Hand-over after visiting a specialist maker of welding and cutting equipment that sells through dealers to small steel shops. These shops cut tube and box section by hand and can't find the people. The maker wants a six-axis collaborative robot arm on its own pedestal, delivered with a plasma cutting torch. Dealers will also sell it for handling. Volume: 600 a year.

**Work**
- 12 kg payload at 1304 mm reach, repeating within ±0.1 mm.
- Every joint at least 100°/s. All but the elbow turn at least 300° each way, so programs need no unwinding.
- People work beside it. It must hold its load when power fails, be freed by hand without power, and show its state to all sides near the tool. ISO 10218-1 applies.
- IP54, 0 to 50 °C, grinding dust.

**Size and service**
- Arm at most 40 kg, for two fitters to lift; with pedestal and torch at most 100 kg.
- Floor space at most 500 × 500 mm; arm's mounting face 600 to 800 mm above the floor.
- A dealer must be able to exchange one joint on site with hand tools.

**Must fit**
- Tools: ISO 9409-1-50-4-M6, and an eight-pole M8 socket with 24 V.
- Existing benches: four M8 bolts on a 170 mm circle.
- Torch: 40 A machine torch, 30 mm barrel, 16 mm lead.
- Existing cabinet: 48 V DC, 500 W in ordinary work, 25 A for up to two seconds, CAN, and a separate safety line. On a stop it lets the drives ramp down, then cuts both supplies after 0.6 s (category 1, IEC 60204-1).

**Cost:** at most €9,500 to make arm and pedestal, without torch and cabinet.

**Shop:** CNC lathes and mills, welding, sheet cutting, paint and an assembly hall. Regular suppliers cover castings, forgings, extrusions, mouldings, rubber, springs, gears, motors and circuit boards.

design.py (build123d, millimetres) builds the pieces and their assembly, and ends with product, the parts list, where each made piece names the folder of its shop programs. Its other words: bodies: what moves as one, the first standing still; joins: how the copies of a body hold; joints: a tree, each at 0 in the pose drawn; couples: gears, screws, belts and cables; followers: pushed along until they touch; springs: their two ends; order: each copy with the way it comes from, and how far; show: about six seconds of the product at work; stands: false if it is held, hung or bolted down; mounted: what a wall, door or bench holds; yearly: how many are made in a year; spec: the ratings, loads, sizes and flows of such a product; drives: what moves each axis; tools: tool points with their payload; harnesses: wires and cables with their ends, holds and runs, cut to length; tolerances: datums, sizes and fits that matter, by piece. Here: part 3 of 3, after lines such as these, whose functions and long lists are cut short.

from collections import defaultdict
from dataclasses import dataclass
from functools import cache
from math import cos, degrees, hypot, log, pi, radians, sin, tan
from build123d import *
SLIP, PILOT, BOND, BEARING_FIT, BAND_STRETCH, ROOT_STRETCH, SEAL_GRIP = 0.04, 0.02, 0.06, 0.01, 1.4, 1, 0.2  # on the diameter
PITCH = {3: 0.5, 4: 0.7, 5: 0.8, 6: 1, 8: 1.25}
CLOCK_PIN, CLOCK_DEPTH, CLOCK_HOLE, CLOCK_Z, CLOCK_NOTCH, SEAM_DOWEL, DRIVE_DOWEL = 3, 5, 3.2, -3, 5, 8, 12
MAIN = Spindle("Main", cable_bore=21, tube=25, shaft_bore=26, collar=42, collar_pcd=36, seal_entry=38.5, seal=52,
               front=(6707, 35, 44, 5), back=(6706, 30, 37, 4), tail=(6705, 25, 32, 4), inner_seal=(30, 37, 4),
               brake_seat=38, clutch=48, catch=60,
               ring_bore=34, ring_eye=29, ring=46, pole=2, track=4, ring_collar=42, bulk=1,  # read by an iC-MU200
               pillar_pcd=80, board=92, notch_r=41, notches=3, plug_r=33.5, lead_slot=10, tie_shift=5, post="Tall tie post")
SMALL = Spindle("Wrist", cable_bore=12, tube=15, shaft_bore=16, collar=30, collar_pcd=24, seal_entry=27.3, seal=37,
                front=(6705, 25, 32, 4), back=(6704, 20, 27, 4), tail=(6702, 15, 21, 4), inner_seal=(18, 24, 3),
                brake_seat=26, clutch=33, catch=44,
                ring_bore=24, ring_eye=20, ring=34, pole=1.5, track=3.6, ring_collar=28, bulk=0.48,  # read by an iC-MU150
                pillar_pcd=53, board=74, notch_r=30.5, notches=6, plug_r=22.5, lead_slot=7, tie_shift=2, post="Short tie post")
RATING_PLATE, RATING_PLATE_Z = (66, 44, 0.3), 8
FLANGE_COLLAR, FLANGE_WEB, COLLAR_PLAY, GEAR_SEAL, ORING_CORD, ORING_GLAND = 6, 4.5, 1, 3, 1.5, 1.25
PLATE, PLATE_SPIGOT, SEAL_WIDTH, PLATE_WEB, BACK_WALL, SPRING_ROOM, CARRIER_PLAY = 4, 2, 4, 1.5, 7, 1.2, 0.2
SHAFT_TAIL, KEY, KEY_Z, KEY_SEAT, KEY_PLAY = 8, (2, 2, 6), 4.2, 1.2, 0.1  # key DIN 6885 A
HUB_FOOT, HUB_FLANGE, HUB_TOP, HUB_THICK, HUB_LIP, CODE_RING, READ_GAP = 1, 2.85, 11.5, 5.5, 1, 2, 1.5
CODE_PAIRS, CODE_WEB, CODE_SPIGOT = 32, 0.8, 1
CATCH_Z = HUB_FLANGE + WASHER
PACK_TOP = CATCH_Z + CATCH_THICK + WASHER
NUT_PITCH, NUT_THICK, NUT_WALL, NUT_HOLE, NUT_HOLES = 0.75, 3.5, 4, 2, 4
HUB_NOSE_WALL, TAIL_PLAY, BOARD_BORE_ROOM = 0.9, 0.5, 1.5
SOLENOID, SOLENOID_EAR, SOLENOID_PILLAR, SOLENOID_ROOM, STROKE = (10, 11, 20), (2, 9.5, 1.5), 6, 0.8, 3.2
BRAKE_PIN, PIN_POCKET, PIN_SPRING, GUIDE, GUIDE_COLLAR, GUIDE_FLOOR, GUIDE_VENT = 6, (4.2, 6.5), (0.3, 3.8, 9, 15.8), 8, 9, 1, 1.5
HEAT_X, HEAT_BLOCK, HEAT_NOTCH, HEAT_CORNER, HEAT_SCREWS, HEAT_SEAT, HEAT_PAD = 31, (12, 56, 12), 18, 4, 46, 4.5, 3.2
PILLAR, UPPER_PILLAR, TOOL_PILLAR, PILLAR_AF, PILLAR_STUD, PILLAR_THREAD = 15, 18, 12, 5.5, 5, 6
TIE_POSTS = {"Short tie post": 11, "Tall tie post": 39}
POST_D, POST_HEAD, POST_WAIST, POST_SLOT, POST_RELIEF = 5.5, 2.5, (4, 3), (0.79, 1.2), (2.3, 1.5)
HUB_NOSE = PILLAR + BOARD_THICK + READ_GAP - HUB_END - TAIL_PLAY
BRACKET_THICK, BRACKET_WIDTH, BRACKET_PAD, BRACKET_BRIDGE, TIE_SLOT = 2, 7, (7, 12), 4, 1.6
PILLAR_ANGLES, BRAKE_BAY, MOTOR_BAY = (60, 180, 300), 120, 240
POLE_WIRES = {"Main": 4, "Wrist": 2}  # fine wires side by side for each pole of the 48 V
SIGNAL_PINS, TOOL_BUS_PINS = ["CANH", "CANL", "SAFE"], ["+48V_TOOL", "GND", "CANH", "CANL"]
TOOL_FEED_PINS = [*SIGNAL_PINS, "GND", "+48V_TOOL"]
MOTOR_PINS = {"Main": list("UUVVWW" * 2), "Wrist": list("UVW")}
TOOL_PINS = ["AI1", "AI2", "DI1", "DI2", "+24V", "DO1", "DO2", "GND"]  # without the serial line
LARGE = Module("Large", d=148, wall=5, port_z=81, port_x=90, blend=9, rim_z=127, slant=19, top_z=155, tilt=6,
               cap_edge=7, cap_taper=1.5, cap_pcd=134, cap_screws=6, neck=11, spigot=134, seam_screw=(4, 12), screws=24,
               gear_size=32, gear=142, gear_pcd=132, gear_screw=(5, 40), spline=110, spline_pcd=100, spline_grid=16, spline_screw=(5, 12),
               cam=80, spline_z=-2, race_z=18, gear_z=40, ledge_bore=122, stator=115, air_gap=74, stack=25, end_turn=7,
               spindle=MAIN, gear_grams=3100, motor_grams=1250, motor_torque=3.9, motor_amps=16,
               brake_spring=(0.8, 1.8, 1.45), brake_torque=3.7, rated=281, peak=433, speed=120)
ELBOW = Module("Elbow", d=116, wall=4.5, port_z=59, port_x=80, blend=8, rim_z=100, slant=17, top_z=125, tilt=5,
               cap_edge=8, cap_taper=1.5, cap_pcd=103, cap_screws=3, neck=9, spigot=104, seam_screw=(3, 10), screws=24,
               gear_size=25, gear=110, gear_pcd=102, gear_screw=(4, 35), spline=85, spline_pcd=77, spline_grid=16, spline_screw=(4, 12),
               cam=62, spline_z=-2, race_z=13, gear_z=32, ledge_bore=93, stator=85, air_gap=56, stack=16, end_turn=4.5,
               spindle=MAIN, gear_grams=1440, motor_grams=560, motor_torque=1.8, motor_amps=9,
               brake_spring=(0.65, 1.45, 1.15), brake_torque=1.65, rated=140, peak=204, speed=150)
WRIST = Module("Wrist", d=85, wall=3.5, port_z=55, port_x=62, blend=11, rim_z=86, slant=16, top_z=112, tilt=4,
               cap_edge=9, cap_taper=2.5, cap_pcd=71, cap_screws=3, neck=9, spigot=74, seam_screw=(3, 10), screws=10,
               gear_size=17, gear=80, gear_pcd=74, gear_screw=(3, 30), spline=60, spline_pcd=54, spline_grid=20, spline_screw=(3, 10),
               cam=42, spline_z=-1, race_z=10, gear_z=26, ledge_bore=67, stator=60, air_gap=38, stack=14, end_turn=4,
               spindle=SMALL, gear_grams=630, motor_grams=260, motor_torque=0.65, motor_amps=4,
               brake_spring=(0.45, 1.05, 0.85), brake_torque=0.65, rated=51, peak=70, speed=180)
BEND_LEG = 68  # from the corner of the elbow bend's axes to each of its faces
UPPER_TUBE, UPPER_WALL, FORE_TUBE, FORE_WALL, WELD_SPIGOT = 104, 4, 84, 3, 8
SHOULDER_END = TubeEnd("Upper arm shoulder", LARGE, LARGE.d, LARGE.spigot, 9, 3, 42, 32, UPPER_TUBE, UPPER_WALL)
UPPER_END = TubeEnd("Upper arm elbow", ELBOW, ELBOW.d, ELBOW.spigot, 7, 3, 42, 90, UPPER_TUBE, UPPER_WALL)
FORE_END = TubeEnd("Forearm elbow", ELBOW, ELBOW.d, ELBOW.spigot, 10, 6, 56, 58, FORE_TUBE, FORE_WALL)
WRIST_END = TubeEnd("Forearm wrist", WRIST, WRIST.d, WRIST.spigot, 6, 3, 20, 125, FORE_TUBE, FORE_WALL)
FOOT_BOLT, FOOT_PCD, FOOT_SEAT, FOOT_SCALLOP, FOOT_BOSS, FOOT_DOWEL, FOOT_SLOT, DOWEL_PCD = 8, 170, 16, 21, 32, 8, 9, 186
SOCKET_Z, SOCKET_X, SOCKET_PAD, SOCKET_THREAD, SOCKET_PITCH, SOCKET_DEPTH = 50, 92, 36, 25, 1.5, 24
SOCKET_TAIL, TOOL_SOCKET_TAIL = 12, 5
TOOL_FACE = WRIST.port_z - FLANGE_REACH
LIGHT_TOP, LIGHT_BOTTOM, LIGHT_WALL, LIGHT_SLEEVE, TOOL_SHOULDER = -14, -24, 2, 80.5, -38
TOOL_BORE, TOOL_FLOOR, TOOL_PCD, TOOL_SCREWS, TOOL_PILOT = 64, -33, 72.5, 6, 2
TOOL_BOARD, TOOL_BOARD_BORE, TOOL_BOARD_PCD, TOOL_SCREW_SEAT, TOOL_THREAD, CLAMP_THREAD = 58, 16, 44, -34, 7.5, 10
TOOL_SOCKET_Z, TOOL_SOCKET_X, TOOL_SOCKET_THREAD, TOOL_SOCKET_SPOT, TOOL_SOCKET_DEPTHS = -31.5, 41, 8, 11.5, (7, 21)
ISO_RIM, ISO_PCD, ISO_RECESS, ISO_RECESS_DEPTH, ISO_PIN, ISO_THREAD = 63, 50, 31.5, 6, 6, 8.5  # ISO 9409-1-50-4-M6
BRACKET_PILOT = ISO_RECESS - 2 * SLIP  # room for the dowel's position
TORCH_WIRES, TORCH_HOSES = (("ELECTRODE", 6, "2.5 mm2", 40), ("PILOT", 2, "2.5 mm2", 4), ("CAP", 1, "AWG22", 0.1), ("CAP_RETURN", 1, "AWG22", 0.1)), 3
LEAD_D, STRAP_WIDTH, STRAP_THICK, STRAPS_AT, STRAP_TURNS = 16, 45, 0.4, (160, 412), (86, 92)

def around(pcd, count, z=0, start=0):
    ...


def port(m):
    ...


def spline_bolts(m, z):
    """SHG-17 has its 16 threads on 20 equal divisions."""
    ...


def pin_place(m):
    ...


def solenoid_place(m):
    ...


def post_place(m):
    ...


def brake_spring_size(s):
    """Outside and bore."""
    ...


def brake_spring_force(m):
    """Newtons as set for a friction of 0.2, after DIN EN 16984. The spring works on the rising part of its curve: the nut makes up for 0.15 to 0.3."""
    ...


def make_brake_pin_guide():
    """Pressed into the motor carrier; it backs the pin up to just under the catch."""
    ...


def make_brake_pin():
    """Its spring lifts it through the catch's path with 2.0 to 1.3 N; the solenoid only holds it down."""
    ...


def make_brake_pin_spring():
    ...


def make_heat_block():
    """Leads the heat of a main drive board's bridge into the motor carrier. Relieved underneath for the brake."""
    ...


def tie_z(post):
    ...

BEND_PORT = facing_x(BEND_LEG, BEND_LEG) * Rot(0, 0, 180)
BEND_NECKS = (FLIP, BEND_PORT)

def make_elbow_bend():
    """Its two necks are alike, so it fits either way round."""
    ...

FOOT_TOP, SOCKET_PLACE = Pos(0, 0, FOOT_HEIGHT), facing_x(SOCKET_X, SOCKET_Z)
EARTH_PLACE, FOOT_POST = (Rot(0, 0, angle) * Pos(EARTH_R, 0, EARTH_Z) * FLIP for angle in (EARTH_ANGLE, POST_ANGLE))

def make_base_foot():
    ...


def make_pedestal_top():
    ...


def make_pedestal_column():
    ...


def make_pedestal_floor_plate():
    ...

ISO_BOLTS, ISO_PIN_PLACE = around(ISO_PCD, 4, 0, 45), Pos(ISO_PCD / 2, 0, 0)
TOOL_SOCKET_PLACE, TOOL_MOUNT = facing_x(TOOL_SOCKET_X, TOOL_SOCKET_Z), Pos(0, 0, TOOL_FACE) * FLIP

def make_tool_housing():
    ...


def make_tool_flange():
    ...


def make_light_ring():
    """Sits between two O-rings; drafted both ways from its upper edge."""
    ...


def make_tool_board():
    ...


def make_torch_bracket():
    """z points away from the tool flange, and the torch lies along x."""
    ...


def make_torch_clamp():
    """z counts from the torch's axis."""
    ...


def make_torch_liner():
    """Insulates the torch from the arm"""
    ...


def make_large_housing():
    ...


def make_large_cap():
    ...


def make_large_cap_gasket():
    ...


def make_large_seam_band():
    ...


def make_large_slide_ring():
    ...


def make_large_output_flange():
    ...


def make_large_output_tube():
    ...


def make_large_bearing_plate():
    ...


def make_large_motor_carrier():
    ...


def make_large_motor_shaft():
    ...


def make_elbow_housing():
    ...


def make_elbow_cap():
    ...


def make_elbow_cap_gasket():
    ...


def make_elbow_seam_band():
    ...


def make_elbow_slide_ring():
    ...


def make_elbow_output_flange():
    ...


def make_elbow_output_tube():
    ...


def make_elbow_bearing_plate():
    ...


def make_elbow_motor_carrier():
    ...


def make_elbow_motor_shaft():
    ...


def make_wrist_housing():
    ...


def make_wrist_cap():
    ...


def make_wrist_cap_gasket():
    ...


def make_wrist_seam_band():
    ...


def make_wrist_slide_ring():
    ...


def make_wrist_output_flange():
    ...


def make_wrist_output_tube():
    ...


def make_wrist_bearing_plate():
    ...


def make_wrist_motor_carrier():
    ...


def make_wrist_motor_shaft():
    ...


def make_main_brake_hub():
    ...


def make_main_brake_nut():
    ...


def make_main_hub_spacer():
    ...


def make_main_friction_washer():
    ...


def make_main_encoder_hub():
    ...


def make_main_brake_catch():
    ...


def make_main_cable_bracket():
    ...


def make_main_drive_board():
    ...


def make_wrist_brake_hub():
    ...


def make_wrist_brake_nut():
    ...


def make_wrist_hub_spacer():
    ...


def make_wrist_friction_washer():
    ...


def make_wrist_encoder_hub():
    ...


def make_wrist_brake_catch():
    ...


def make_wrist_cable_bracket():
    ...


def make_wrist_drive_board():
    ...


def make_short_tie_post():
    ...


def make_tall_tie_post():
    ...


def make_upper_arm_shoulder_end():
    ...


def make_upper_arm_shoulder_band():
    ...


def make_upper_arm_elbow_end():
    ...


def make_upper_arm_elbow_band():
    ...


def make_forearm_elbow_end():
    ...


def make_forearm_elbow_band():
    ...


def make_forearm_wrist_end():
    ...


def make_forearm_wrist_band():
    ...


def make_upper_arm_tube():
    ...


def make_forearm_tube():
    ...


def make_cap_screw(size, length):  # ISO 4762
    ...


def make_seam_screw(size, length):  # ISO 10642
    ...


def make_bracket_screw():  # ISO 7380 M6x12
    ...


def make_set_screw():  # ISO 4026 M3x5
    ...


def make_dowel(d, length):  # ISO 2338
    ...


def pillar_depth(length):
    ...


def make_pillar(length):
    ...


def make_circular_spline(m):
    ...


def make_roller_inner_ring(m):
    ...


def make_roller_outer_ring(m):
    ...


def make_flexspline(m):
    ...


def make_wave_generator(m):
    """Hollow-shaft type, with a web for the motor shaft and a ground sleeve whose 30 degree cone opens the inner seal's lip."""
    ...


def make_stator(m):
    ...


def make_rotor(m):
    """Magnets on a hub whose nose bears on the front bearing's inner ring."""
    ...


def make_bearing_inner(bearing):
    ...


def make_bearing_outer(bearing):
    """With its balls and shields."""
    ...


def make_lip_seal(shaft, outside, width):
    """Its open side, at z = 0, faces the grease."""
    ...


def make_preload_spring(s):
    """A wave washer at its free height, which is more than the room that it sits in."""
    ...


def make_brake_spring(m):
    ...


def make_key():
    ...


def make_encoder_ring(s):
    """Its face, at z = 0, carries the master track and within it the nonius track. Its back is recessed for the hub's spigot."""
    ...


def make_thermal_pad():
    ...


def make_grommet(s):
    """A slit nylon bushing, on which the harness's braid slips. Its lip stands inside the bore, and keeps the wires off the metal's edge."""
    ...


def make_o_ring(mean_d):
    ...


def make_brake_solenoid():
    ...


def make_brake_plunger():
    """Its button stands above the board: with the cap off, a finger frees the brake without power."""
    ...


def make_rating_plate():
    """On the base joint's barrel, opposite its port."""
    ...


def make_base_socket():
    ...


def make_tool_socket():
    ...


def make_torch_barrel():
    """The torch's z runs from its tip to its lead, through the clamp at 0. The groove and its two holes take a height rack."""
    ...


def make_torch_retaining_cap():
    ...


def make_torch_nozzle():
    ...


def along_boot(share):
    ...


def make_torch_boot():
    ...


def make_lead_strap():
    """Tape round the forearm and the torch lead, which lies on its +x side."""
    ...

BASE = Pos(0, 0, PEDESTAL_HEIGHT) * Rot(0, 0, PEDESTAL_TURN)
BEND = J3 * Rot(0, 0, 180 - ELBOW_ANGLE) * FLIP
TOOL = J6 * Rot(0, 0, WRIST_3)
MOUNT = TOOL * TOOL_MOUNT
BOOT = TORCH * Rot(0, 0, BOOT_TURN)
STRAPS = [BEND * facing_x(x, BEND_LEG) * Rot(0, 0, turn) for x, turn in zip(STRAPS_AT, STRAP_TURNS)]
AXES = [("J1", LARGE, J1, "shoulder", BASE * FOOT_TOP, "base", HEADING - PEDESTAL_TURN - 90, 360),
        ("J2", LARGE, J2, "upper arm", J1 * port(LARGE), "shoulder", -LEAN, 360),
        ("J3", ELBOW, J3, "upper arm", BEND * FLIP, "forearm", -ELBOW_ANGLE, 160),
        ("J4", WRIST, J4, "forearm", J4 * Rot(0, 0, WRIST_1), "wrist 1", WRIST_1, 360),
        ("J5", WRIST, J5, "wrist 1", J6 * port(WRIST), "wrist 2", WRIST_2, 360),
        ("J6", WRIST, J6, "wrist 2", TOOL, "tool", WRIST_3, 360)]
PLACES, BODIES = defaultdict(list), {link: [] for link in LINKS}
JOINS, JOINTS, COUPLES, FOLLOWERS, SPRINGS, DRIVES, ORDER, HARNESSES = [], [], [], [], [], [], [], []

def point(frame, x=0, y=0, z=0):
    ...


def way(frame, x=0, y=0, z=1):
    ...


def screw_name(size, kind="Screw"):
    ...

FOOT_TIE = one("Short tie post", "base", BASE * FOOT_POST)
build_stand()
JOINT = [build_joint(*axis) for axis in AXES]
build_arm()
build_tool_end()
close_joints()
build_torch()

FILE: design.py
# ================================================================ wiring, but for the torch lead
# Rails:    48 V, 12 A without end and 25 A for two seconds, from the cabinet through the base socket, and on from board to board.
#           The cabinet holds its 15 A breaker, and the resistor that keeps braking from lifting it over 54 V.
#           Up to J3 each pole has four AWG22 wires and contacts (16 A). J3's board feeds the wrist through a slow 6.3 A fuse, on two AWG24 (4 A without end);
#           J6's board feeds the tool through a 1 A fuse. Each board makes its own 5 V (0.6 A) and 3.3 V; the tool board also 24 V (0.4 A).
# Motors:   each on the three-phase bridge of its joint's drive board, plug J3: 16 A (J1, J2) and 9 A (J3) on four 6 A contacts a phase,
#           4 A (J4 to J6) on one of 10 A; half as much again at peak.
# Brakes:   each solenoid between the SAFE line and a pulsed low-side switch of that board, plug J4, 0.1 A.
# Encoders: two read heads on each drive board face the motor's and the joint's code ring, and need no cable.
#           The joint's zero and the rings' run-out are stored on its board at test; the controller keeps the count of turns.
# Stop:     category 1 of IEC 60204-1. On the stop button the drives first ramp down under power, within their peak torques, in 0.5 s at most.
#           After 0.6 s the cabinet's delayed safety relay opens two channels: the 48 V, and the SAFE line (48 V, fused 1 A), which no motor can feed.
#           Without SAFE the solenoids drop and the gate drivers sleep, whatever the processors do. The brakes slip only if the power or a drive fails.
# Earth:    the base socket's PE contact goes to the earth screw in the foot, and through the foot bolts to the pedestal. No mains enter the arm.
# Twist:    a whole turn each way falls on 142 mm in a main joint and 108 mm in a wrist: 2530 and 3330 degrees a metre. The bus is torsion-grade,
#           fine-stranded PTFE wire, which bears 2990 (AWG22), 3440 (AWG24) and 3950 (AWG26), and slides in loose braid over the tubes' nylon bushings.
# CAN:      a twisted pair with a 20 mm lay from plug to plug. The other wires are laid up loosely round it with a long lay, as in a torsion cable.
#           The closed, earthed metal of the arm screens it from the torch lead; the cabinet cable's screen ends on the base socket's shell.
# All bus plugs pass the hollow shafts ready made.
COLOURS = {"+48V": "red", "+48V_TOOL": "red", "GND": "black", "CANH": "white", "CANL": "blue", "SAFE": "violet", "U": "yellow", "V": "orange", "W": "brown"}
# Over the insulation, Nano-Fit contacts take 1.57 mm at most, GH 0.76 to 1.0 and VH 1.7 or more.
POWER_WIRE, SIGNAL_WIRE, MOTOR_WIRE = {"Main": "AWG22", "Wrist": "AWG24"}, "AWG26", {"Main": "AWG20 {} PTFE", "Wrist": "AWG20 {} silicone"}
BUNDLE, MOTOR_BUNDLE, TOOL_BUNDLE, BUS_COVER = {"Main": 4.9, "Wrist": 3.6}, {"Main": 5.7, "Wrist": 4.1}, 2.7, "twisted, in braid"
KEYED = "tied beside its own header, and too short to reach a like one"
BASE_PINS = {"+48V": "1", "PE": "2", "GND": "3", "CANH": "A", "CANL": "B", "SAFE": "C"}  # M23 power insert
# Free lengths from the bracket's tie and from the tie post, each to its power plug and its signal plug; of the motor's and the brake's leads.
BRACKET_SLACK, POST_SLACK = {"Main": (31, 32), "Wrist": (26, 26)}, {"Large": (42, 41), "Elbow": (29, 29), "Wrist": (41, 32)}
WRIST_FEED_SLACK, LEADS = 26, {"Main": (9, 60, 31), "Wrist": (9, 55, 22)}


def plug(k, ref, **more):
    return {"board": JOINT[k]["drive board"], "ref": ref, **more}


def tube_side(k, bundle):
    """The bus from the nose of axis k's output tube to its board: power and signal plug, the free length and way to each, tie, and way on."""
    _, m, at, *_ = AXES[k]
    s, bay, top = m.spindle, at * Rot(0, 0, BRAKE_BAY), m.board_top + UPPER_PILLAR + BRACKET_THICK
    tie = {"tie": JOINT[k]["cable bracket"], "at": point(bay, s.pillar_pcd / 4 - s.tie_shift, 0, top + bundle / 2), "along": way(bay, 1, 0, 0)}
    power, slack = ("J7", WRIST_FEED_SLACK) if m is ELBOW else ("J1", BRACKET_SLACK[s.name][0])
    round_bracket = point(bay, s.pillar_pcd / 4 + BRACKET_WIDTH / 2 + 2, -BRACKET_BRIDGE / 2, top - BRACKET_THICK / 2)
    return (power, "J5"), ([slack], [BRACKET_SLACK[s.name][1], round_bracket]), tie, [point(at, z=m.tube_mouth), point(at, z=m.tube_nose)]


def port_side(k, bundle):
    """The bus from the side port of axis k to its board. A tall post brings its tie up to the rim, where a tie tool reaches it with the port shut."""
    _, m, at, *_ = AXES[k]
    tie = {"tie": JOINT[k]["tie post"], "at": point(at * post_place(m), (POST_D + bundle) / 2 + 0.5, 0, tie_z(m.spindle.post)), "along": way(at, -0.2, 0, 1)}
    return ("J2", "J6"), [[slack] for slack in POST_SLACK[m.name]], tie, [point(at, m.carrier / 2 + 7, 0, m.port_z + 5)]


def bus_end(end, k, side, bundle, **when):
    """One end of a bus harness, on the board of axis k: its plugs, tie and runs, and the way on from there."""
    refs, (to_power, to_signal), tie, onward = side(k, bundle)
    plugs = {f"{end} {kind}": plug(k, ref, keyed=KEYED, **when) for kind, ref in zip(("power", "signal"), refs)}
    runs = [[f"tie {end}", *to_power, f"{end} power"], {"via": [f"tie {end}", *to_signal, f"{end} signal"], "cover": "twisted"}]
    return plugs, {f"tie {end}": tie | when}, runs, onward


def bus_pins(end, count):
    """Net and pin of each wire. A power plug has the 48 V in one row and its return in the other."""
    return [*[(net, f"{end} power.{n + 1}") for n, net in enumerate(["+48V"] * count + ["GND"] * count)],
            *[(net, f"{end} signal.{n + 1}") for n, net in enumerate(SIGNAL_PINS)]]


def bus_wire(net, a, b, size, amps):
    """size, amps: of one wire of the 48 V."""
    wire = f"{COLOURS[net.split('>')[-1]]} PTFE flex"
    if net.startswith("CAN"):
        return [net, a, b, f"{SIGNAL_WIRE} {wire} twisted pair", 0.1]
    return [net, a, b, f"{SIGNAL_WIRE} {wire}", 0.6] if net == "SAFE" else [net, a, b, f"{size} {wire}", amps]


def wire_link(name, k, near, far, free, amps, closed, between=()):
    """The bus from the board of axis k to the next one. One end is tied and plugged on the bench, through its joint's open port.
    The other stays free while the joints are put together, and is drawn through, tied and plugged once the copy `closed` is on."""
    size, first = AXES[k + 1][1].spindle.name, k if near is port_side else k + 1
    count, fused = POLE_WIRES[size], {"+48V": "+48V_WRIST>+48V"} if AXES[k][1] is ELBOW else {}
    (plugs_a, tie_a, runs_a, way_a), (plugs_b, tie_b, runs_b, way_b) = (
        bus_end(end, n, side, BUNDLE[size], **({} if n == first else {"after": closed})) for end, n, side in (("a", k, near), ("b", k + 1, far)))
    HARNESSES.append({"name": name, "after": JOINT[first]["drive board"], "ends": plugs_a | plugs_b, "holds": tie_a | tie_b,
                      "runs": [*runs_a, {"via": ["tie a", free, *way_a, *between, *way_b[::-1], "tie b"], "cover": BUS_COVER}, *runs_b],
                      "wires": [bus_wire(fused.get(net, net), a, b, POWER_WIRE[size], amps / count)
                                for (net, a), (_, b) in zip(bus_pins("a", count), bus_pins("b", count))]})

def wire_base():
    plugs, tie, runs, through = bus_end("b", 0, tube_side, BUNDLE["Main"], after=JOINT[0]["seam band"])
    socket, earth, post = BASE * SOCKET_PLACE * Pos(0, 0, -SOCKET_TAIL), BASE * EARTH_PLACE, BASE * FOOT_POST
    in_foot = {"tie": FOOT_TIE, "at": point(post, -(POST_D + BUNDLE["Main"]) / 2 - 0.6, 0, tie_z("Short tie post")), "along": way(post, 0, 0.8, -0.6)}
    HARNESSES.append({"name": "Base", "after": FOOT_TIE,
                      "ends": {"a": {"on": "Base socket-1", "by": "solder", "at": point(socket), "out": way(socket, z=-1),
                                     "pins": {pin: point(socket * at) for pin, at in zip(BASE_PINS.values(), around(10, len(BASE_PINS)))}},
                               "earth": {"on": "Base foot-1", "by": "ring M4", "at": point(earth), "out": way(earth, -1, 0, 0), "row": way(earth)}, **plugs},
                      "holds": {"tie a": in_foot, **tie},
                      "runs": [{"via": ["a", 100, "tie a", 305, point(BASE, -15, 25, 45), *through[::-1], "tie b"], "cover": BUS_COVER}, *runs, ["tie a", 54, "earth"]],
                      "wires": [*[bus_wire(net, f"a.{BASE_PINS[net]}", b, POWER_WIRE["Main"], 12 / POLE_WIRES["Main"]) for net, b in bus_pins("b", POLE_WIRES["Main"])],
                                ["PE", f"a.{BASE_PINS['PE']}", "earth.1", "AWG16 green-yellow silicone"]]})


def wire_joint(k):
    """The motor's leads are potted in the carrier's slot, and get their housing in place, once the drive board is in."""
    name, m, at, *_ = AXES[k]
    s, p, brake = m.spindle, JOINT[k], at * solenoid_place(m)
    motor = at * Rot(0, 0, MOTOR_BAY) * Pos(0, (s.lead_slot - MOTOR_BUNDLE[s.name]) / 2, 0)  # against the slot's side
    start, phases = motor * Pos(m.lead_r, 0, m.stack_z + m.stack + m.end_turn), MOTOR_PINS[s.name]
    potted, free, coil = LEADS[s.name]
    HARNESSES.append({"name": f"{name} motor", "after": p["drive board"],
                      "ends": {"a": {"on": p["motor stator"], "by": "lead", "at": point(start), "out": way(start, 0.4, 0, 1),
                                     "pins": {str(n + 1): point(start * pin) for n, pin in enumerate(around(MOTOR_BUNDLE[s.name] - 2, len(phases)))}},
                               "b": plug(k, "J3", fitted_in_place=True)},
                      "holds": {"slot": {"by": "glue", "on": p["motor carrier"], "at": point(motor, m.lead_r + 3.5, 0, m.back_z - 0.5), "along": way(motor, 0.4, 0, 1)}},
                      "runs": [["a", potted, "slot", free, point(motor, s.notch_r + MOTOR_BUNDLE[s.name] / 2 + 2.5, 0, m.board_top),
                                point(motor, s.plug_r + 7, 0, m.board_top + 21), "b"]],
                      "wires": [[f"PHASE_{phase}", f"a.{n + 1}", f"b.{n + 1}", MOTOR_WIRE[s.name].format(COLOURS[phase]), 3 * m.motor_amps / len(phases)] for n, phase in enumerate(phases)]})
    HARNESSES.append({"name": f"{name} brake", "after": p["drive board"],
                      "ends": {"a": {"on": p["solenoid"], "by": "lead", "at": point(brake, 1, SOLENOID[1] / 2 - 1, SOLENOID_PILLAR + SOLENOID[2]), "out": way(at),
                                     "row": way(brake, 1, 0, 0), "pitch": 1.5}, "b": plug(k, "J4")},
                      "runs": [["a", coil, "b"]],
                      "wires": [["SAFE", "a.1", "b.1", "AWG26 violet silicone", 0.1], ["BRAKE", "a.2", "b.2", "AWG26 grey silicone", 0.1]]})


def wire_tool():
    (_, feed), (_, slack), tie, through = tube_side(5, TOOL_BUNDLE)
    socket, closed = TOOL * TOOL_SOCKET_PLACE * Pos(0, 0, -TOOL_SOCKET_TAIL), {"after": "@tool flange"}
    under = TOOL * Pos(0, 0, TOOL_FLOOR + TOOL_PILLAR)
    bridge = {"tie": "Tool board-1", "at": point(under, 0, (TOOL_BOARD_BORE + BRACKET_BRIDGE) / 2, -TOOL_BUNDLE / 2), "along": way(TOOL, 1, 0, 0)}
    HARNESSES.append({"name": "Tool", "after": "Tool board-1", "ends": {"a": plug(5, feed, **closed), "b": {"board": "Tool board-1", "ref": "J1"}},
                      "holds": {"tie a": tie | closed, "tie b": bridge},
                      "runs": [{"via": ["a", *slack, "tie a", 160, *through, point(under, -2, -1, 0), point(under, -7, 6, -5), "tie b", 31, point(under, 7, 5, -4), "b"],
                                "cover": BUS_COVER}],
                      "wires": [bus_wire({"+48V_TOOL": "+48V_TOOL>+48V"}.get(net, net), f"a.{TOOL_FEED_PINS.index(net) + 1}", f"b.{n + 1}", SIGNAL_WIRE, 0.7)
                                for n, net in enumerate(TOOL_BUS_PINS)]})
    colours = ("white", "brown", "green", "yellow", "grey", "pink", "blue", "red")  # DIN 47100
    HARNESSES.append({"name": "Tool socket", "after": "@tool board",
                      "ends": {"a": {"on": "Tool socket-1", "by": "lead", "at": point(socket), "out": way(socket, z=-1),
                                     "pins": {str(n + 1): point(socket * at) for n, at in enumerate(around(3, 8))}}, "b": {"board": "Tool board-1", "ref": "J2", "fitted_in_place": True}},
                      "runs": [["a", 29, "b"]],
                      "wires": [[net, f"a.{n + 1}", f"b.{n + 1}", f"AWG28 {colour} PTFE", 0.4] for n, (net, colour) in enumerate(zip(TOOL_PINS, colours))]})


def wire_torch():
    """Comes with the torch, and goes on to the plasma source. Thin air hoses and numbered fine-stranded wires lie loose in its sleeve, so that it twists with the wrist."""
    boot, lead_at = BOOT * along_boot(1), (FORE_TUBE + LEAD_D) / 2
    # Round the back of J5 and across its barrel in front of the cap; from the elbow down behind the base to the floor.
    loop = [[-480, -485, 1410], [-525, -475, 1440], [-565, -490, 1475], [-580, -535, 1505], [-555, -585, 1520], [-505, -610, 1525], [-450, -605, 1530],
            [-405, -580, 1530], [-365, -540, 1530]]
    drop = [[-150, -200, 1545], [-110, -160, 1540], [-65, -110, 1500], [40, 120, 1000], [150, 380, 300]]
    grips = (2 - STRAP_WIDTH / 2, 0)  # the hanging length pulls at the first strap's edge
    holds = {f"strap {k + 1}": {"by": f"Lead strap-{k + 1}", "at": point(at, lead_at, 0, grips[k]), "along": way(at)} for k, at in enumerate(STRAPS)}
    wires = [(net, size, round(amps / count, 1)) for net, count, size, amps in TORCH_WIRES for _ in range(count)]
    HARNESSES.append({"name": "Torch lead", "after": "Torch clamp-1", "holds": holds,
                      "ends": {"a": {"on": "Torch boot-1", "by": "mould", "at": point(boot), "out": way(boot)},
                               "b": {"by": "open", "at": [480, 560, LEAD_D / 2 + 4], "out": [-1, 0, 0]}},
                      "runs": [{"via": ["a", 560, *loop, "strap 2", 271, "strap 1", 2040, *drop, "b"], "cover": "sleeve"}],
                      "wires": [[net, f"a.{n + 1}", f"b.{n + 1}", f"{size} black flex 600 V", amps] for n, (net, size, amps) in enumerate(wires)],
                      "cables": [{"kind": "PU hose 4x2.5 black", "d": 4, "from": "a", "to": "b"} for _ in range(TORCH_HOSES)]})


wire_torch()
wire_base()
wire_link("Shoulder", 0, port_side, tube_side, 230, 10, JOINT[1]["seam band"])
wire_link("Upper arm", 1, port_side, port_side, 640, 7, "Upper arm elbow band-1")
wire_link("Forearm", 2, tube_side, port_side, 785, 4, "Forearm wrist band-1", [point(BEND, 14, 0, BEND_LEG - 14), point(BEND * BEND_PORT)])
wire_link("Wrist 1", 3, tube_side, port_side, 170, 3, JOINT[3]["seam band"])
wire_link("Wrist 2", 4, tube_side, port_side, 170, 2, JOINT[4]["seam band"])
wire_tool()
for axis_number in range(len(AXES)):
    wire_joint(axis_number)


# ================================================================ pieces
WHITE, SATIN, BARE, BAND = "#f1f0ec paint", "#c9c7c3 anodised aluminium", "aluminium", "#23262e rubber"
PIECES = {}


def made(name, material, finish, **more):
    PIECES[name] = {"folder": name.lower().replace(" ", "_"), "material": material, "finish": finish, **more}


def bought(name, what, material, finish, grams, **more):
    PIECES[name] = {"bought": what, "material": material, "finish": finish, "grams": round(grams, 1), **more}


def thread(size, at, depth, male=False, pitch=None):
    return {"male": male, "d": size, "pitch": pitch or PITCH[size], "from": point(at), "to": point(at, z=depth)}


def list_module(m):
    """Castings are aged to T6. Each brake is run in and set to its slip torque within 5 %: 374, 167 and 66 N m at the joint, between rated and peak.
    A power cut with 12 kg sinking at full reach then puts 440 N m at most through J2 and 190 through J3. If friction later rises by half, that is 630 and 265,
    under the gears' momentary limits (841, 369) and the seams' least grip (685, 270); if it falls by a quarter, the brakes still hold that load."""
    n = m.name
    made(f"{n} housing", "aluminium A356", WHITE)
    made(f"{n} cap", "PC-ABS", "#f1f0ec plastic")
    made(f"{n} cap gasket", "silicone", "#e4e2dc rubber")
    made(f"{n} seam band", "rubber NBR", BAND)
    made(f"{n} slide ring", "acetal (POM)", "#f6f6f4 plastic", flexible=True)
    made(f"{n} output flange", *(("aluminium 7075-T6", SATIN) if m is WRIST else ("steel C45", "blackened steel")))
    made(f"{n} output tube", "steel C45", "blackened steel")
    made(f"{n} bearing plate", "aluminium 6061-T6", BARE)
    made(f"{n} motor carrier", "aluminium 6061-T6", BARE)
    made(f"{n} motor shaft", "alloy steel 42CrMo4", "steel")
    gear = f"strain wave reducer SHG-{m.gear_size}-100-2SH, size {m.gear_size}, ratio 100, with crossed roller bearing"
    bought(f"{n} flexspline", gear, "steel", "steel", 0.1 * m.gear_grams)
    bought(f"{n} wave generator", gear, "steel", "steel", 0.16 * m.gear_grams)
    bought(f"{n} crossed roller bearing outer ring", gear, "steel", "steel", 0.34 * m.gear_grams)
    bought(f"{n} gear seal", gear, "rubber NBR", "black rubber", 0.003 * m.gear_grams)
    bought(f"{n} crossed roller bearing inner ring", gear, "steel", "steel", 0.21 * m.gear_grams)
    bought(f"{n} circular spline", gear, "steel", "steel", 0.19 * m.gear_grams,
           threads=[thread(m.spline_screw[0], at, 9) for at in spline_bolts(m, m.spline_z)])
    motor = f"frameless servo motor {m.stator} x {m.stack}, 48 V, {m.motor_torque} N m, {m.motor_amps} A"
    bought(f"{n} motor stator", motor, "steel", "copper", 0.7 * m.motor_grams)
    bought(f"{n} motor rotor", motor, "steel", "blackened steel", 0.3 * m.motor_grams)
    s, (thick, free, fitted), (outside, bore) = m.spindle, m.brake_spring, brake_spring_size(m.spindle)
    bought(f"{n} brake spring", f"disc spring {outside} x {bore} x {thick}, {free} high, {brake_spring_force(m):.0f} N at {fitted}, for a brake of {m.brake_torque} N m",
           "spring steel", "blackened steel", 4.5 * thick * s.bulk, flexible=True)


def list_spindle(s):
    n, size = s.name, s.bulk
    made(f"{n} brake hub", "steel C45", "blackened steel", threads=[thread(s.brake_seat, Pos(0, 0, HUB_TOP), PACK_TOP - HUB_TOP, True, NUT_PITCH)])
    made(f"{n} brake nut", "steel C45", "blackened steel", threads=[thread(s.brake_seat, Location(), NUT_THICK, False, NUT_PITCH)])
    made(f"{n} hub spacer", "steel C45", "blackened steel")
    made(f"{n} friction washer", "phosphor bronze", "bronze")
    made(f"{n} encoder hub", "aluminium 6061-T6", BARE)
    made(f"{n} brake catch", "steel C45", "blackened steel")
    made(f"{n} cable bracket", "PA6-GF30", "black plastic")
    made(f"{n} drive board", "FR4", "green plastic")
    for end, bearing, grams in (("front", s.front, 15), ("rear", s.back, 9), ("tail", s.tail, 7)):
        what = "deep groove ball bearing {}-ZZ {} x {} x {}".format(*bearing)
        bought(f"{n} {end} bearing inner ring", what, "steel", "steel", 0.35 * grams * size)
        bought(f"{n} {end} bearing outer ring", what, "steel", "steel", 0.65 * grams * size)
    bought(f"{n} shaft seal", f"radial shaft seal G {s.collar} x {s.seal} x {SEAL_WIDTH} NBR", "rubber NBR", "black rubber", 4.5 * size)
    bought(f"{n} preload spring", f"wave washer for a {s.back[2]} mm bearing seat", "spring steel", "blackened steel", 0.4 * size, flexible=True)
    bought(f"{n} inner shaft seal", "radial shaft seal G {} x {} x {} NBR".format(*s.inner_seal), "rubber NBR", "black rubber", 2.7 * size)
    bought(f"{n} encoder ring", f"magnetic nonius encoder ring {s.ring_eye} x {s.ring}, {CODE_PAIRS} pairs of {s.pole} mm poles, 19 bit absolute",
           "steel", "dark grey paint", 10 * (s.ring / MAIN.ring) ** 2)
    bought(f"{n} grommet", f"slit clip-on tube end bushing {s.cable_bore} x {s.tube}", "PA6", "black plastic", 0.9 * size, flexible=True)


for size in (LARGE, ELBOW, WRIST):
    list_module(size)
for size in (MAIN, SMALL):
    list_spindle(size)
for end in (SHOULDER_END, UPPER_END, FORE_END, WRIST_END):
    made(f"{end.name} end", "aluminium 6061-T6", SATIN)
    made(f"{end.name} band", "rubber NBR", "#33373f rubber")
for piece in ("Upper arm tube", "Forearm tube", "Tool housing", "Tool flange", "Torch bracket", "Torch clamp"):
    made(piece, "aluminium 6061-T6", SATIN)
for piece in ("Pedestal top", "Pedestal column", "Pedestal floor plate"):
    made(piece, "mild steel S235", "#2b2d33 paint")
for piece in TIE_POSTS:
    made(piece, "free-cutting steel 11SMnPb30", "blackened steel", threads=[thread(3, Location(), -PILLAR_STUD, male=True)])
made("Base foot", "aluminium A356", "#a9aaad paint")
made("Elbow bend", "aluminium A356", WHITE)
made("Brake pin", "tool steel O1", "steel")
made("Brake pin guide", "phosphor bronze", "bronze")
made("Brake pin spring", "spring steel", "steel")
made("Heat block", "aluminium 6061-T6", BARE)
made("Light ring", "PC", "#3fe0a0 plastic")
made("Tool board", "FR4", "green plastic")
made("Torch liner", "phenolic laminate", "#3a2c22 plastic", flexible=True)
for size in ((5, 40), (5, 12), (4, 35), (4, 12), (3, 30), (3, 10), (3, 6)):
    PIECES[screw_name(size)] = {"bought": "ISO4762 M{}x{}".format(*size)}
for size in (LARGE.seam_screw, WRIST.seam_screw):  # class 10.9, tightened crosswise: M4 to 3.4 N m (3.5 kN or more), M3 to 1.4 N m (1.95 kN)
    PIECES[screw_name(size, "Seam screw")] = {"bought": "ISO10642 M{}x{}".format(*size)}
# Screws near the polycarbonate of caps and light ring, and those that the user undoes, are locked dry.
for piece, standard in (("Cap screw, nylon patch", "ISO4762 M3x12"), ("Flange screw, nylon patch", "ISO4762 M4x16"), ("Clamp screw, nylon patch", "ISO4762 M3x25"),
                        ("Set screw, thread lock", "ISO4026 M3x5"), ("Foot bolt, thread lock", "ISO4762 M8x25"), ("Bracket screw, thread lock", "ISO7380 M6x12"),
                        ("Earth screw", "ISO4762 M4x6"), ("Foot dowel", "ISO2338 8x16"), ("Tool dowel", "ISO2338 6x10"),
                        ("Seam dowel", f"ISO2338 {CLOCK_PIN}x{SEAM_DOWEL}"), ("Drive dowel", f"ISO2338 {CLOCK_PIN}x{DRIVE_DOWEL}")):
    PIECES[piece] = {"bought": standard}
bought("Light ring O-ring", f"O-ring 80 x {ORING_CORD} silicone", "silicone", "#d9dedb rubber", 0.5)
for piece, length in (("Board pillar, thread lock", PILLAR), ("Bracket pillar, thread lock", UPPER_PILLAR), ("Solenoid pillar, thread lock", SOLENOID_PILLAR),
                      ("Tool board pillar, thread lock", TOOL_PILLAR)):
    bought(piece, f"hexagon spacer M3 x {length}, male and female", "brass", "brass", 0.2 * length,
           threads=[thread(3, Location(), -PILLAR_STUD, male=True), thread(3, Pos(0, 0, length), -pillar_depth(length))])
for piece, finish, grams in (("Brake solenoid", "zinc steel", 10), ("Brake plunger", "steel", 2.3)):
    bought(piece, f"push solenoid 24 V 3 W with a manual button, 3 N at {STROKE} mm on a 48 V pulse", "steel", finish, grams)
bought("Brake hub key", "parallel key DIN 6885 A {} x {} x {}".format(*KEY), "steel", "steel", 0.2)
bought("Thermal pad", f"soft thermal gap pad {HEAT_PAD} mm, 6 W/mK, insulating, adhesive on one side", "silicone", "#8fa3b8 rubber", 5)
bought("Base socket", "M23 power panel socket, 3 + PE of 30 A and 4 signal contacts, IP67 to its panel", "brass", "chrome", 60, threads=[thread(SOCKET_THREAD, Location(), -SOCKET_TAIL, True, SOCKET_PITCH)])
bought("Tool socket", "M8 panel socket, 8 poles, with leads, IP67 to its panel", "brass", "chrome", 5, threads=[thread(TOOL_SOCKET_THREAD, Location(), -TOOL_SOCKET_TAIL, True, 0.5)])
for part, material, finish, grams in (("barrel", "PA6-GF30", "#26282c plastic", 340), ("retaining cap", "PA6-GF30", "#8d919b plastic", 45),
                                      ("nozzle", "copper", "copper", 35), ("boot", "rubber", "black rubber", 30)):
    bought(f"Torch {part}", "plasma machine torch 40 A", material, finish, grams)
bought("Rating plate", "self-adhesive aluminium rating plate {} x {} x {}".format(*RATING_PLATE), "aluminium", SATIN, 2.4, flexible=True)
bought("Lead strap", "aluminium foil tape 45 mm", "aluminium", "chrome", 6, flexible=True)

TOLERANCES = {"Tool flange": {"general": "ISO 2768-mK", "datums": [point(TOOL_MOUNT, 0, ISO_PCD / 2), point(TOOL_MOUNT, ISO_RECESS / 2, 0, -3)],
                              "features": [{"at": point(TOOL_MOUNT, ISO_RECESS / 2, 0, -3), "size": "H7"},
                                           {"at": point(TOOL_MOUNT * ISO_PIN_PLACE, z=-3), "size": "H7", "position": 0.03}]},
              "Torch bracket": {"general": "ISO 2768-mK", "datums": [[-ISO_PCD / 2, 0, 0], [BRACKET_PILOT / 2, 0, -1]],
                                "features": [{"at": point(ISO_PIN_PLACE, z=2), "size": "H7", "position": 0.03}]}}


def fit(piece, at, size, **more):
    TOLERANCES.setdefault(piece, {"general": "ISO 2768-mK", "features": []})["features"].append({"at": at, "size": size, **more})


def round_fit(piece, d, z, size):
    fit(piece, [0, d / 2, z], size)


def lengths(piece, datum, pilot, *faces):
    """The face that the piece seats on, its pilot, and the faces held to 0.05 from the first, each as (diameter, z)."""
    TOLERANCES[piece]["datums"] = [[0, d / 2, z] for d, z in (datum, pilot)]
    TOLERANCES[piece]["features"] += [{"at": [0, d / 2, z], "place": 0.05} for d, z in faces]


def list_drive_fits(m):
    s, back = m.spindle, m.gear_z + PLATE
    case, flange, tube, plate, carrier, shaft = (f"{m.name} {part}" for part in ("housing", "output flange", "output tube", "bearing plate", "motor carrier", "motor shaft"))
    fit(case, point(port(m), -m.spigot / 2, 0, -3), "H7")
    fit(flange, [-(m.spigot - PILOT) / 2, 0, -3], "js7")
    for piece, d, z, size in [
            (case, m.gear, m.race_z, "H7"), (flange, m.spline, 3, "H7"), (flange, m.gear - COLLAR_PLAY, 3, "h10"), (flange, s.inner_seal[1], m.spline_z - 1.5, "H8"),
            (flange, s.tube + 1, 1.5 - m.neck, "H7"), (tube, s.tube + 1 - BOND, 1.5 - m.neck, "h7"), (tube, s.tube - BEARING_FIT, m.board_top, "h6"),
            (plate, m.gear - PILOT, back - 2, "h6"), (plate, m.stator - PILOT, back + 1, "h6"), (plate, s.front[2] + PILOT, m.bearing_z + 2, "H7"),
            (plate, s.seal, m.gear_z + 2, "H8"), (carrier, m.gear - CARRIER_PLAY, back + 2, "h9"), (carrier, m.stator, m.stack_z, "H7"),
            (carrier, s.back[2] + BEARING_FIT, m.wall_z + 2, "H7"), (shaft, s.collar, m.gear_z, "h6"), (shaft, s.front[1] + BEARING_FIT, m.bearing_z + 2, "js5"),
            (shaft, s.front[1] - 3 - BOND, m.stack_z, "h7"), (shaft, s.back[1] + BEARING_FIT, m.wall_z + 2, "js5"), (shaft, s.back[1] - SLIP, m.back_z + KEY_Z, "h6")]:
        round_fit(piece, d, z, size)
    fit(carrier, point(pin_place(m), z=-3), "H7", position=0.1)
    lengths(plate, (m.stator + 2, back), (m.stator - PILOT, back + 1), (s.front[2] - 1, m.bearing_z), (s.seal + 4, m.gear_z))
    lengths(carrier, (m.stator + 2, back), (m.stator, m.stack_z), (s.back[2] - 1, m.wall_z + s.back[3] + SPRING_ROOM), (s.brake_seat, m.back_z))
    lengths(shaft, (s.front[1] + 1, m.bearing_z), (s.front[1] + BEARING_FIT, m.bearing_z + 2), (s.back[1] + 0.7, m.wall_z), (s.collar - 1.5, m.shaft_z),
            (s.back[1] - 2, m.shaft_end))
    lengths(tube, (s.tube + 4, -m.neck), (s.tube - BEARING_FIT, m.board_top), (s.tube - 1.5, m.tube_end))


def list_hub_fits(s):
    hub, spacer, encoder = (f"{s.name} {part}" for part in ("brake hub", "hub spacer", "encoder hub"))
    for piece, d, z, size in [(hub, s.back[1], KEY_Z, "H7"), (hub, s.tail[2] + PILOT, HUB_TOP, "JS6"), (hub, s.ring_bore - SLIP, HUB_TOP + CODE_SPIGOT / 2, "h7"),
                              (hub, s.brake_seat, CATCH_Z, "h9"), (spacer, s.back[1] + 0.1, -1, "H10"), (encoder, s.tube, 2, "H6"),
                              (encoder, s.ring_bore - SLIP, CODE_RING - CODE_SPIGOT / 2, "h7")]:
        round_fit(piece, d, z, size)
    lengths(hub, (s.brake_seat, HUB_FOOT), (s.back[1], KEY_Z), (s.clutch - 2, HUB_FLANGE), (s.ring_bore + 0.7, HUB_TOP))
    lengths(spacer, (s.back[1] + 1.2, HUB_FOOT), (s.back[1] + 0.1, -1), (s.back[1] + 1.2, s.back[3] - BACK_WALL))
    lengths(encoder, (s.tube - 1, CODE_RING + HUB_THICK - HUB_LIP), (s.tube, 2), (s.ring_bore + 1.5, CODE_RING), (s.tube + HUB_NOSE_WALL, -HUB_NOSE))


def list_fits():
    """Every seam's spigot has 0 to 0.08 of play in its H7 neck, so the screws spend little of their force on closing it."""
    for m in (LARGE, ELBOW, WRIST):
        list_drive_fits(m)
    for s in (MAIN, SMALL):
        list_hub_fits(s)
    for piece, d, size in (("Brake pin guide", GUIDE + SLIP, "h7"), ("Brake pin guide", BRAKE_PIN, "H8"), ("Brake pin", BRAKE_PIN - 2 * SLIP, "h7")):
        round_fit(piece, d, -3, size)
    for e in (SHOULDER_END, UPPER_END, FORE_END, WRIST_END):
        fit(f"{e.name} end", [-(e.spigot - PILOT) / 2, 0, -3], "js7")
    for piece, face, spigot in (("Base foot", FOOT_TOP, LARGE.spigot), ("Tool housing", Location(), WRIST.spigot),
                                *(("Elbow bend", face, ELBOW.spigot) for face in BEND_NECKS)):
        fit(piece, point(face, -spigot / 2, 0, -3), "H7")
    for piece, d, z, size in (("Tool housing", TOOL_BORE, LIGHT_BOTTOM + 1, "H7"), ("Tool flange", TOOL_BORE - SLIP, LIGHT_BOTTOM + 1, "js7"),
                              ("Tool flange", ISO_RIM, TOOL_FACE + 3, "h8"), ("Torch bracket", BRACKET_PILOT, -1, "h7")):
        round_fit(piece, d, z, size)


list_fits()

CUT = [((9, -3, -16, -15, 25, -26), 0.8), ((8, 0, -4, -2, 21, -22), 0.7), ((-1, 0, 0, 1, 1, 1), 0.4), ((-12, -4, 6, 6, 2, 13), 0.6),
       ((-22, -11, 16, 13, 4, 24), 0.6), ((-28, -21, 26, 33, -9, 52), 0.5), ((-29, -23, 14, 24, -11, 57), 0.7), ((-30, -18, 41, 38, 3, 37), 0.7),
       ((0, 0, 0, 0, 0, 0), 1)]

if __name__ == "__main__":
    def placed(piece, shape):
        return [at * shape for at in PLACES[piece]]

    assembly = Compound(children=[
        *placed("Pedestal floor plate", make_pedestal_floor_plate()),  # Pedestal floor plate
        *placed("Pedestal column", make_pedestal_column()),  # Pedestal column
        *placed("Pedestal top", make_pedestal_top()),  # Pedestal top
        *placed("Base foot", make_base_foot()),  # Base foot
        *placed("Large housing", make_large_housing()),  # Large housing
        *placed("Large cap", make_large_cap()),  # Large cap
        *placed("Large cap gasket", make_large_cap_gasket()),  # Large cap gasket
        *placed("Large seam band", make_large_seam_band()),  # Large seam band
        *placed("Large slide ring", make_large_slide_ring()),  # Large slide ring
        *placed("Large output flange", make_large_output_flange()),  # Large output flange
        *placed("Large output tube", make_large_output_tube()),  # Large output tube
        *placed("Large bearing plate", make_large_bearing_plate()),  # Large bearing plate
        *placed("Large motor carrier", make_large_motor_carrier()),  # Large motor carrier
        *placed("Large motor shaft", make_large_motor_shaft()),  # Large motor shaft
        *placed("Large flexspline", make_flexspline(LARGE)),  # Large flexspline
        *placed("Large wave generator", make_wave_generator(LARGE)),  # Large wave generator
        *placed("Large crossed roller bearing outer ring", make_roller_outer_ring(LARGE)),  # Large crossed roller bearing outer ring
        *placed("Large crossed roller bearing inner ring", make_roller_inner_ring(LARGE)),  # Large crossed roller bearing inner ring
        *placed("Large circular spline", make_circular_spline(LARGE)),  # Large circular spline
        *placed("Large motor stator", make_stator(LARGE)),  # Large motor stator
        *placed("Large motor rotor", make_rotor(LARGE)),  # Large motor rotor
        *placed("Large brake spring", make_brake_spring(LARGE)),  # Large brake spring
        *placed("Large gear seal", make_lip_seal(LARGE.spline, LARGE.ledge_bore, GEAR_SEAL)),  # Large gear seal
        *placed("Elbow housing", make_elbow_housing()),  # Elbow housing
        *placed("Elbow cap", make_elbow_cap()),  # Elbow cap
        *placed("Elbow cap gasket", make_elbow_cap_gasket()),  # Elbow cap gasket
        *placed("Elbow seam band", make_elbow_seam_band()),  # Elbow seam band
        *placed("Elbow slide ring", make_elbow_slide_ring()),  # Elbow slide ring
        *placed("Elbow output flange", make_elbow_output_flange()),  # Elbow output flange
        *placed("Elbow output tube", make_elbow_output_tube()),  # Elbow output tube
        *placed("Elbow bearing plate", make_elbow_bearing_plate()),  # Elbow bearing plate
        *placed("Elbow motor carrier", make_elbow_motor_carrier()),  # Elbow motor carrier
        *placed("Elbow motor shaft", make_elbow_motor_shaft()),  # Elbow motor shaft
        *placed("Elbow flexspline", make_flexspline(ELBOW)),  # Elbow flexspline
        *placed("Elbow wave generator", make_wave_generator(ELBOW)),  # Elbow wave generator
        *placed("Elbow crossed roller bearing outer ring", make_roller_outer_ring(ELBOW)),  # Elbow crossed roller bearing outer ring
        *placed("Elbow crossed roller bearing inner ring", make_roller_inner_ring(ELBOW)),  # Elbow crossed roller bearing inner ring
        *placed("Elbow circular spline", make_circular_spline(ELBOW)),  # Elbow circular spline
        *placed("Elbow motor stator", make_stator(ELBOW)),  # Elbow motor stator
        *placed("Elbow motor rotor", make_rotor(ELBOW)),  # Elbow motor rotor
        *placed("Elbow brake spring", make_brake_spring(ELBOW)),  # Elbow brake spring
        *placed("Elbow gear seal", make_lip_seal(ELBOW.spline, ELBOW.ledge_bore, GEAR_SEAL)),  # Elbow gear seal
        *placed("Wrist housing", make_wrist_housing()),  # Wrist housing
        *placed("Wrist cap", make_wrist_cap()),  # Wrist cap
        *placed("Wrist cap gasket", make_wrist_cap_gasket()),  # Wrist cap gasket
        *placed("Wrist seam band", make_wrist_seam_band()),  # Wrist seam band
        *placed("Wrist slide ring", make_wrist_slide_ring()),  # Wrist slide ring
        *placed("Wrist output flange", make_wrist_output_flange()),  # Wrist output flange
        *placed("Wrist output tube", make_wrist_output_tube()),  # Wrist output tube
        *placed("Wrist bearing plate", make_wrist_bearing_plate()),  # Wrist bearing plate
        *placed("Wrist motor carrier", make_wrist_motor_carrier()),  # Wrist motor carrier
        *placed("Wrist motor shaft", make_wrist_motor_shaft()),  # Wrist motor shaft
        *placed("Wrist flexspline", make_flexspline(WRIST)),  # Wrist flexspline
        *placed("Wrist wave generator", make_wave_generator(WRIST)),  # Wrist wave generator
        *placed("Wrist crossed roller bearing outer ring", make_roller_outer_ring(WRIST)),  # Wrist crossed roller bearing outer ring
        *placed("Wrist crossed roller bearing inner ring", make_roller_inner_ring(WRIST)),  # Wrist crossed roller bearing inner ring
        *placed("Wrist circular spline", make_circular_spline(WRIST)),  # Wrist circular spline
        *placed("Wrist motor stator", make_stator(WRIST)),  # Wrist motor stator
        *placed("Wrist motor rotor", make_rotor(WRIST)),  # Wrist motor rotor
        *placed("Wrist brake spring", make_brake_spring(WRIST)),  # Wrist brake spring
        *placed("Wrist gear seal", make_lip_seal(WRIST.spline, WRIST.ledge_bore, GEAR_SEAL)),  # Wrist gear seal
        *placed("Main brake hub", make_main_brake_hub()),  # Main brake hub
        *placed("Main encoder hub", make_main_encoder_hub()),  # Main encoder hub
        *placed("Main brake catch", make_main_brake_catch()),  # Main brake catch
        *placed("Main cable bracket", make_main_cable_bracket()),  # Main cable bracket
        *placed("Main drive board", make_main_drive_board()),  # Main drive board
        *placed("Main front bearing inner ring", make_bearing_inner(MAIN.front)),  # Main front bearing inner ring
        *placed("Main front bearing outer ring", make_bearing_outer(MAIN.front)),  # Main front bearing outer ring
        *placed("Main rear bearing inner ring", make_bearing_inner(MAIN.back)),  # Main rear bearing inner ring
        *placed("Main rear bearing outer ring", make_bearing_outer(MAIN.back)),  # Main rear bearing outer ring
        *placed("Main shaft seal", make_lip_seal(MAIN.collar, MAIN.seal, SEAL_WIDTH)),  # Main shaft seal
        *placed("Main preload spring", make_preload_spring(MAIN)),  # Main preload spring
        *placed("Main friction washer", make_main_friction_washer()),  # Main friction washer
        *placed("Main brake nut", make_main_brake_nut()),  # Main brake nut

        *placed("Main encoder ring", make_encoder_ring(MAIN)),  # Main encoder ring
        *placed("Main tail bearing inner ring", make_bearing_inner(MAIN.tail)),  # Main tail bearing inner ring
        *placed("Main tail bearing outer ring", make_bearing_outer(MAIN.tail)),  # Main tail bearing outer ring
        *placed("Main inner shaft seal", make_lip_seal(*MAIN.inner_seal)),  # Main inner shaft seal
        *placed("Main hub spacer", make_main_hub_spacer()),  # Main hub spacer
        *placed("Main grommet", make_grommet(MAIN)),  # Main grommet
        *placed("Wrist brake hub", make_wrist_brake_hub()),  # Wrist brake hub
        *placed("Wrist encoder hub", make_wrist_encoder_hub()),  # Wrist encoder hub
        *placed("Wrist brake catch", make_wrist_brake_catch()),  # Wrist brake catch
        *placed("Wrist cable bracket", make_wrist_cable_bracket()),  # Wrist cable bracket
        *placed("Wrist drive board", make_wrist_drive_board()),  # Wrist drive board
        *placed("Wrist front bearing inner ring", make_bearing_inner(SMALL.front)),  # Wrist front bearing inner ring
        *placed("Wrist front bearing outer ring", make_bearing_outer(SMALL.front)),  # Wrist front bearing outer ring
        *placed("Wrist rear bearing inner ring", make_bearing_inner(SMALL.back)),  # Wrist rear bearing inner ring
        *placed("Wrist rear bearing outer ring", make_bearing_outer(SMALL.back)),  # Wrist rear bearing outer ring
        *placed("Wrist shaft seal", make_lip_seal(SMALL.collar, SMALL.seal, SEAL_WIDTH)),  # Wrist shaft seal
        *placed("Wrist preload spring", make_preload_spring(SMALL)),  # Wrist preload spring
        *placed("Wrist friction washer", make_wrist_friction_washer()),  # Wrist friction washer
        *placed("Wrist brake nut", make_wrist_brake_nut()),  # Wrist brake nut
        *placed("Wrist encoder ring", make_encoder_ring(SMALL)),  # Wrist encoder ring
        *placed("Wrist tail bearing inner ring", make_bearing_inner(SMALL.tail)),  # Wrist tail bearing inner ring
        *placed("Wrist tail bearing outer ring", make_bearing_outer(SMALL.tail)),  # Wrist tail bearing outer ring
        *placed("Wrist inner shaft seal", make_lip_seal(*SMALL.inner_seal)),  # Wrist inner shaft seal
        *placed("Wrist hub spacer", make_wrist_hub_spacer()),  # Wrist hub spacer
        *placed("Wrist grommet", make_grommet(SMALL)),  # Wrist grommet
        *placed("Upper arm shoulder end", make_upper_arm_shoulder_end()),  # Upper arm shoulder end
        *placed("Upper arm shoulder band", make_upper_arm_shoulder_band()),  # Upper arm shoulder band
        *placed("Upper arm elbow end", make_upper_arm_elbow_end()),  # Upper arm elbow end
        *placed("Upper arm elbow band", make_upper_arm_elbow_band()),  # Upper arm elbow band
        *placed("Forearm elbow end", make_forearm_elbow_end()),  # Forearm elbow end
        *placed("Forearm elbow band", make_forearm_elbow_band()),  # Forearm elbow band
        *placed("Forearm wrist end", make_forearm_wrist_end()),  # Forearm wrist end
        *placed("Forearm wrist band", make_forearm_wrist_band()),  # Forearm wrist band
        *placed("Upper arm tube", make_upper_arm_tube()),  # Upper arm tube
        *placed("Forearm tube", make_forearm_tube()),  # Forearm tube
        *placed("Elbow bend", make_elbow_bend()),  # Elbow bend
        *placed("Tool housing", make_tool_housing()),  # Tool housing
        *placed("Light ring", make_light_ring()),  # Light ring
        *placed("Tool flange", make_tool_flange()),  # Tool flange
        *placed("Tool board", make_tool_board()),  # Tool board
        *placed("Torch bracket", make_torch_bracket()),  # Torch bracket
        *placed("Torch clamp", make_torch_clamp()),  # Torch clamp
        *placed("Torch liner", make_torch_liner()),  # Torch liner
        *placed("Torch barrel", make_torch_barrel()),  # Torch barrel
        *placed("Torch retaining cap", make_torch_retaining_cap()),  # Torch retaining cap
        *placed("Torch nozzle", make_torch_nozzle()),  # Torch nozzle
        *placed("Torch boot", make_torch_boot()),  # Torch boot
        *placed("Lead strap", make_lead_strap()),  # Lead strap
        *placed("Brake solenoid", make_brake_solenoid()),  # Brake solenoid
        *placed("Brake plunger", make_brake_plunger()),  # Brake plunger
        *placed("Brake pin", make_brake_pin()),  # Brake pin
        *placed("Brake pin guide", make_brake_pin_guide()),  # Brake pin guide
        *placed("Brake pin spring", make_brake_pin_spring()),  # Brake pin spring
        *placed("Brake hub key", make_key()),  # Brake hub key
        *placed("Heat block", make_heat_block()),  # Heat block
        *placed("Thermal pad", make_thermal_pad()),  # Thermal pad
        *placed("Solenoid pillar, thread lock", make_pillar(SOLENOID_PILLAR)),  # Solenoid pillar, thread lock
        *placed("Seam dowel", make_dowel(CLOCK_PIN, SEAM_DOWEL)),  # Seam dowel
        *placed("Drive dowel", make_dowel(CLOCK_PIN, DRIVE_DOWEL)),  # Drive dowel
        *placed("Rating plate", make_rating_plate()),  # Rating plate
        *placed("Base socket", make_base_socket()),  # Base socket
        *placed("Tool socket", make_tool_socket()),  # Tool socket
        *placed("Light ring O-ring", make_o_ring(LIGHT_SLEEVE + ORING_CORD)),  # Light ring O-ring
        *placed("Bracket screw, thread lock", make_bracket_screw()),  # Bracket screw, thread lock
        *placed("Board pillar, thread lock", make_pillar(PILLAR)),  # Board pillar, thread lock
        *placed("Bracket pillar, thread lock", make_pillar(UPPER_PILLAR)),  # Bracket pillar, thread lock
        *placed("Short tie post", make_short_tie_post()),  # Short tie post
        *placed("Tall tie post", make_tall_tie_post()),  # Tall tie post
        *placed("Tool board pillar, thread lock", make_pillar(TOOL_PILLAR)),  # Tool board pillar, thread lock
        *placed("Screw M5x40, thread lock", make_cap_screw(5, 40)),  # Screw M5x40, thread lock
        *placed("Screw M5x12, thread lock", make_cap_screw(5, 12)),  # Screw M5x12, thread lock
        *placed("Screw M4x35, thread lock", make_cap_screw(4, 35)),  # Screw M4x35, thread lock
        *placed("Screw M4x12, thread lock", make_cap_screw(4, 12)),  # Screw M4x12, thread lock
        *placed("Screw M3x30, thread lock", make_cap_screw(3, 30)),  # Screw M3x30, thread lock
        *placed("Screw M3x10, thread lock", make_cap_screw(3, 10)),  # Screw M3x10, thread lock
        *placed("Screw M3x6, thread lock", make_cap_screw(3, 6)),  # Screw M3x6, thread lock
        *placed("Cap screw, nylon patch", make_cap_screw(3, 12)),  # Cap screw, nylon patch
        *placed("Flange screw, nylon patch", make_cap_screw(4, 16)),  # Flange screw, nylon patch
        *placed("Clamp screw, nylon patch", make_cap_screw(3, 25)),  # Clamp screw, nylon patch
        *placed("Seam screw M4x12, thread lock", make_seam_screw(4, 12)),  # Seam screw M4x12, thread lock
        *placed("Seam screw M3x10, thread lock", make_seam_screw(3, 10)),  # Seam screw M3x10, thread lock
        *placed("Set screw, thread lock", make_set_screw()),  # Set screw, thread lock
        *placed("Foot bolt, thread lock", make_cap_screw(FOOT_BOLT, 25)),  # Foot bolt, thread lock
        *placed("Earth screw", make_cap_screw(4, 6)),  # Earth screw
        *placed("Foot dowel", make_dowel(FOOT_DOWEL, 16)),  # Foot dowel
        *placed("Tool dowel", make_dowel(ISO_PIN, 10)),  # Tool dowel
    ])

product = {
    "name": "Collaborative robot arm EC612 with plasma torch",
    "yearly": 600,
    "pieces": PIECES, "bodies": BODIES, "joins": JOINS, "joints": JOINTS, "couples": COUPLES, "followers": FOLLOWERS, "springs": SPRINGS,
    "drives": DRIVES, "order": ORDER, "harnesses": HARNESSES, "tolerances": TOLERANCES,
    "tools": [{"on": "Tool flange-1", "at": point(MOUNT), "payload_kg": 12}],
    "stands": False, "mounted": ["Pedestal floor plate-1"],
    "show": [{"light": True, "seconds": 0.3}, *[{"move": {axis[0]: angle for axis, angle in zip(AXES, pose)}, "seconds": seconds} for pose, seconds in CUT],
             {"move": {f"{axis[0]} brake plunger": STROKE for axis in AXES}, "seconds": 0.2}],
    # 33 kg of arm, and by estimate 0.6 kg of torch and clamp and 54 kg of pedestal
    "spec": {"grams": 87600, "volts": 48, "watts": 500, "ip": 54, "celsius": [0, 50], "mates": [["Tool flange-1", "PCD 50"], ["Base foot-1", "PCD 170"]]},
}
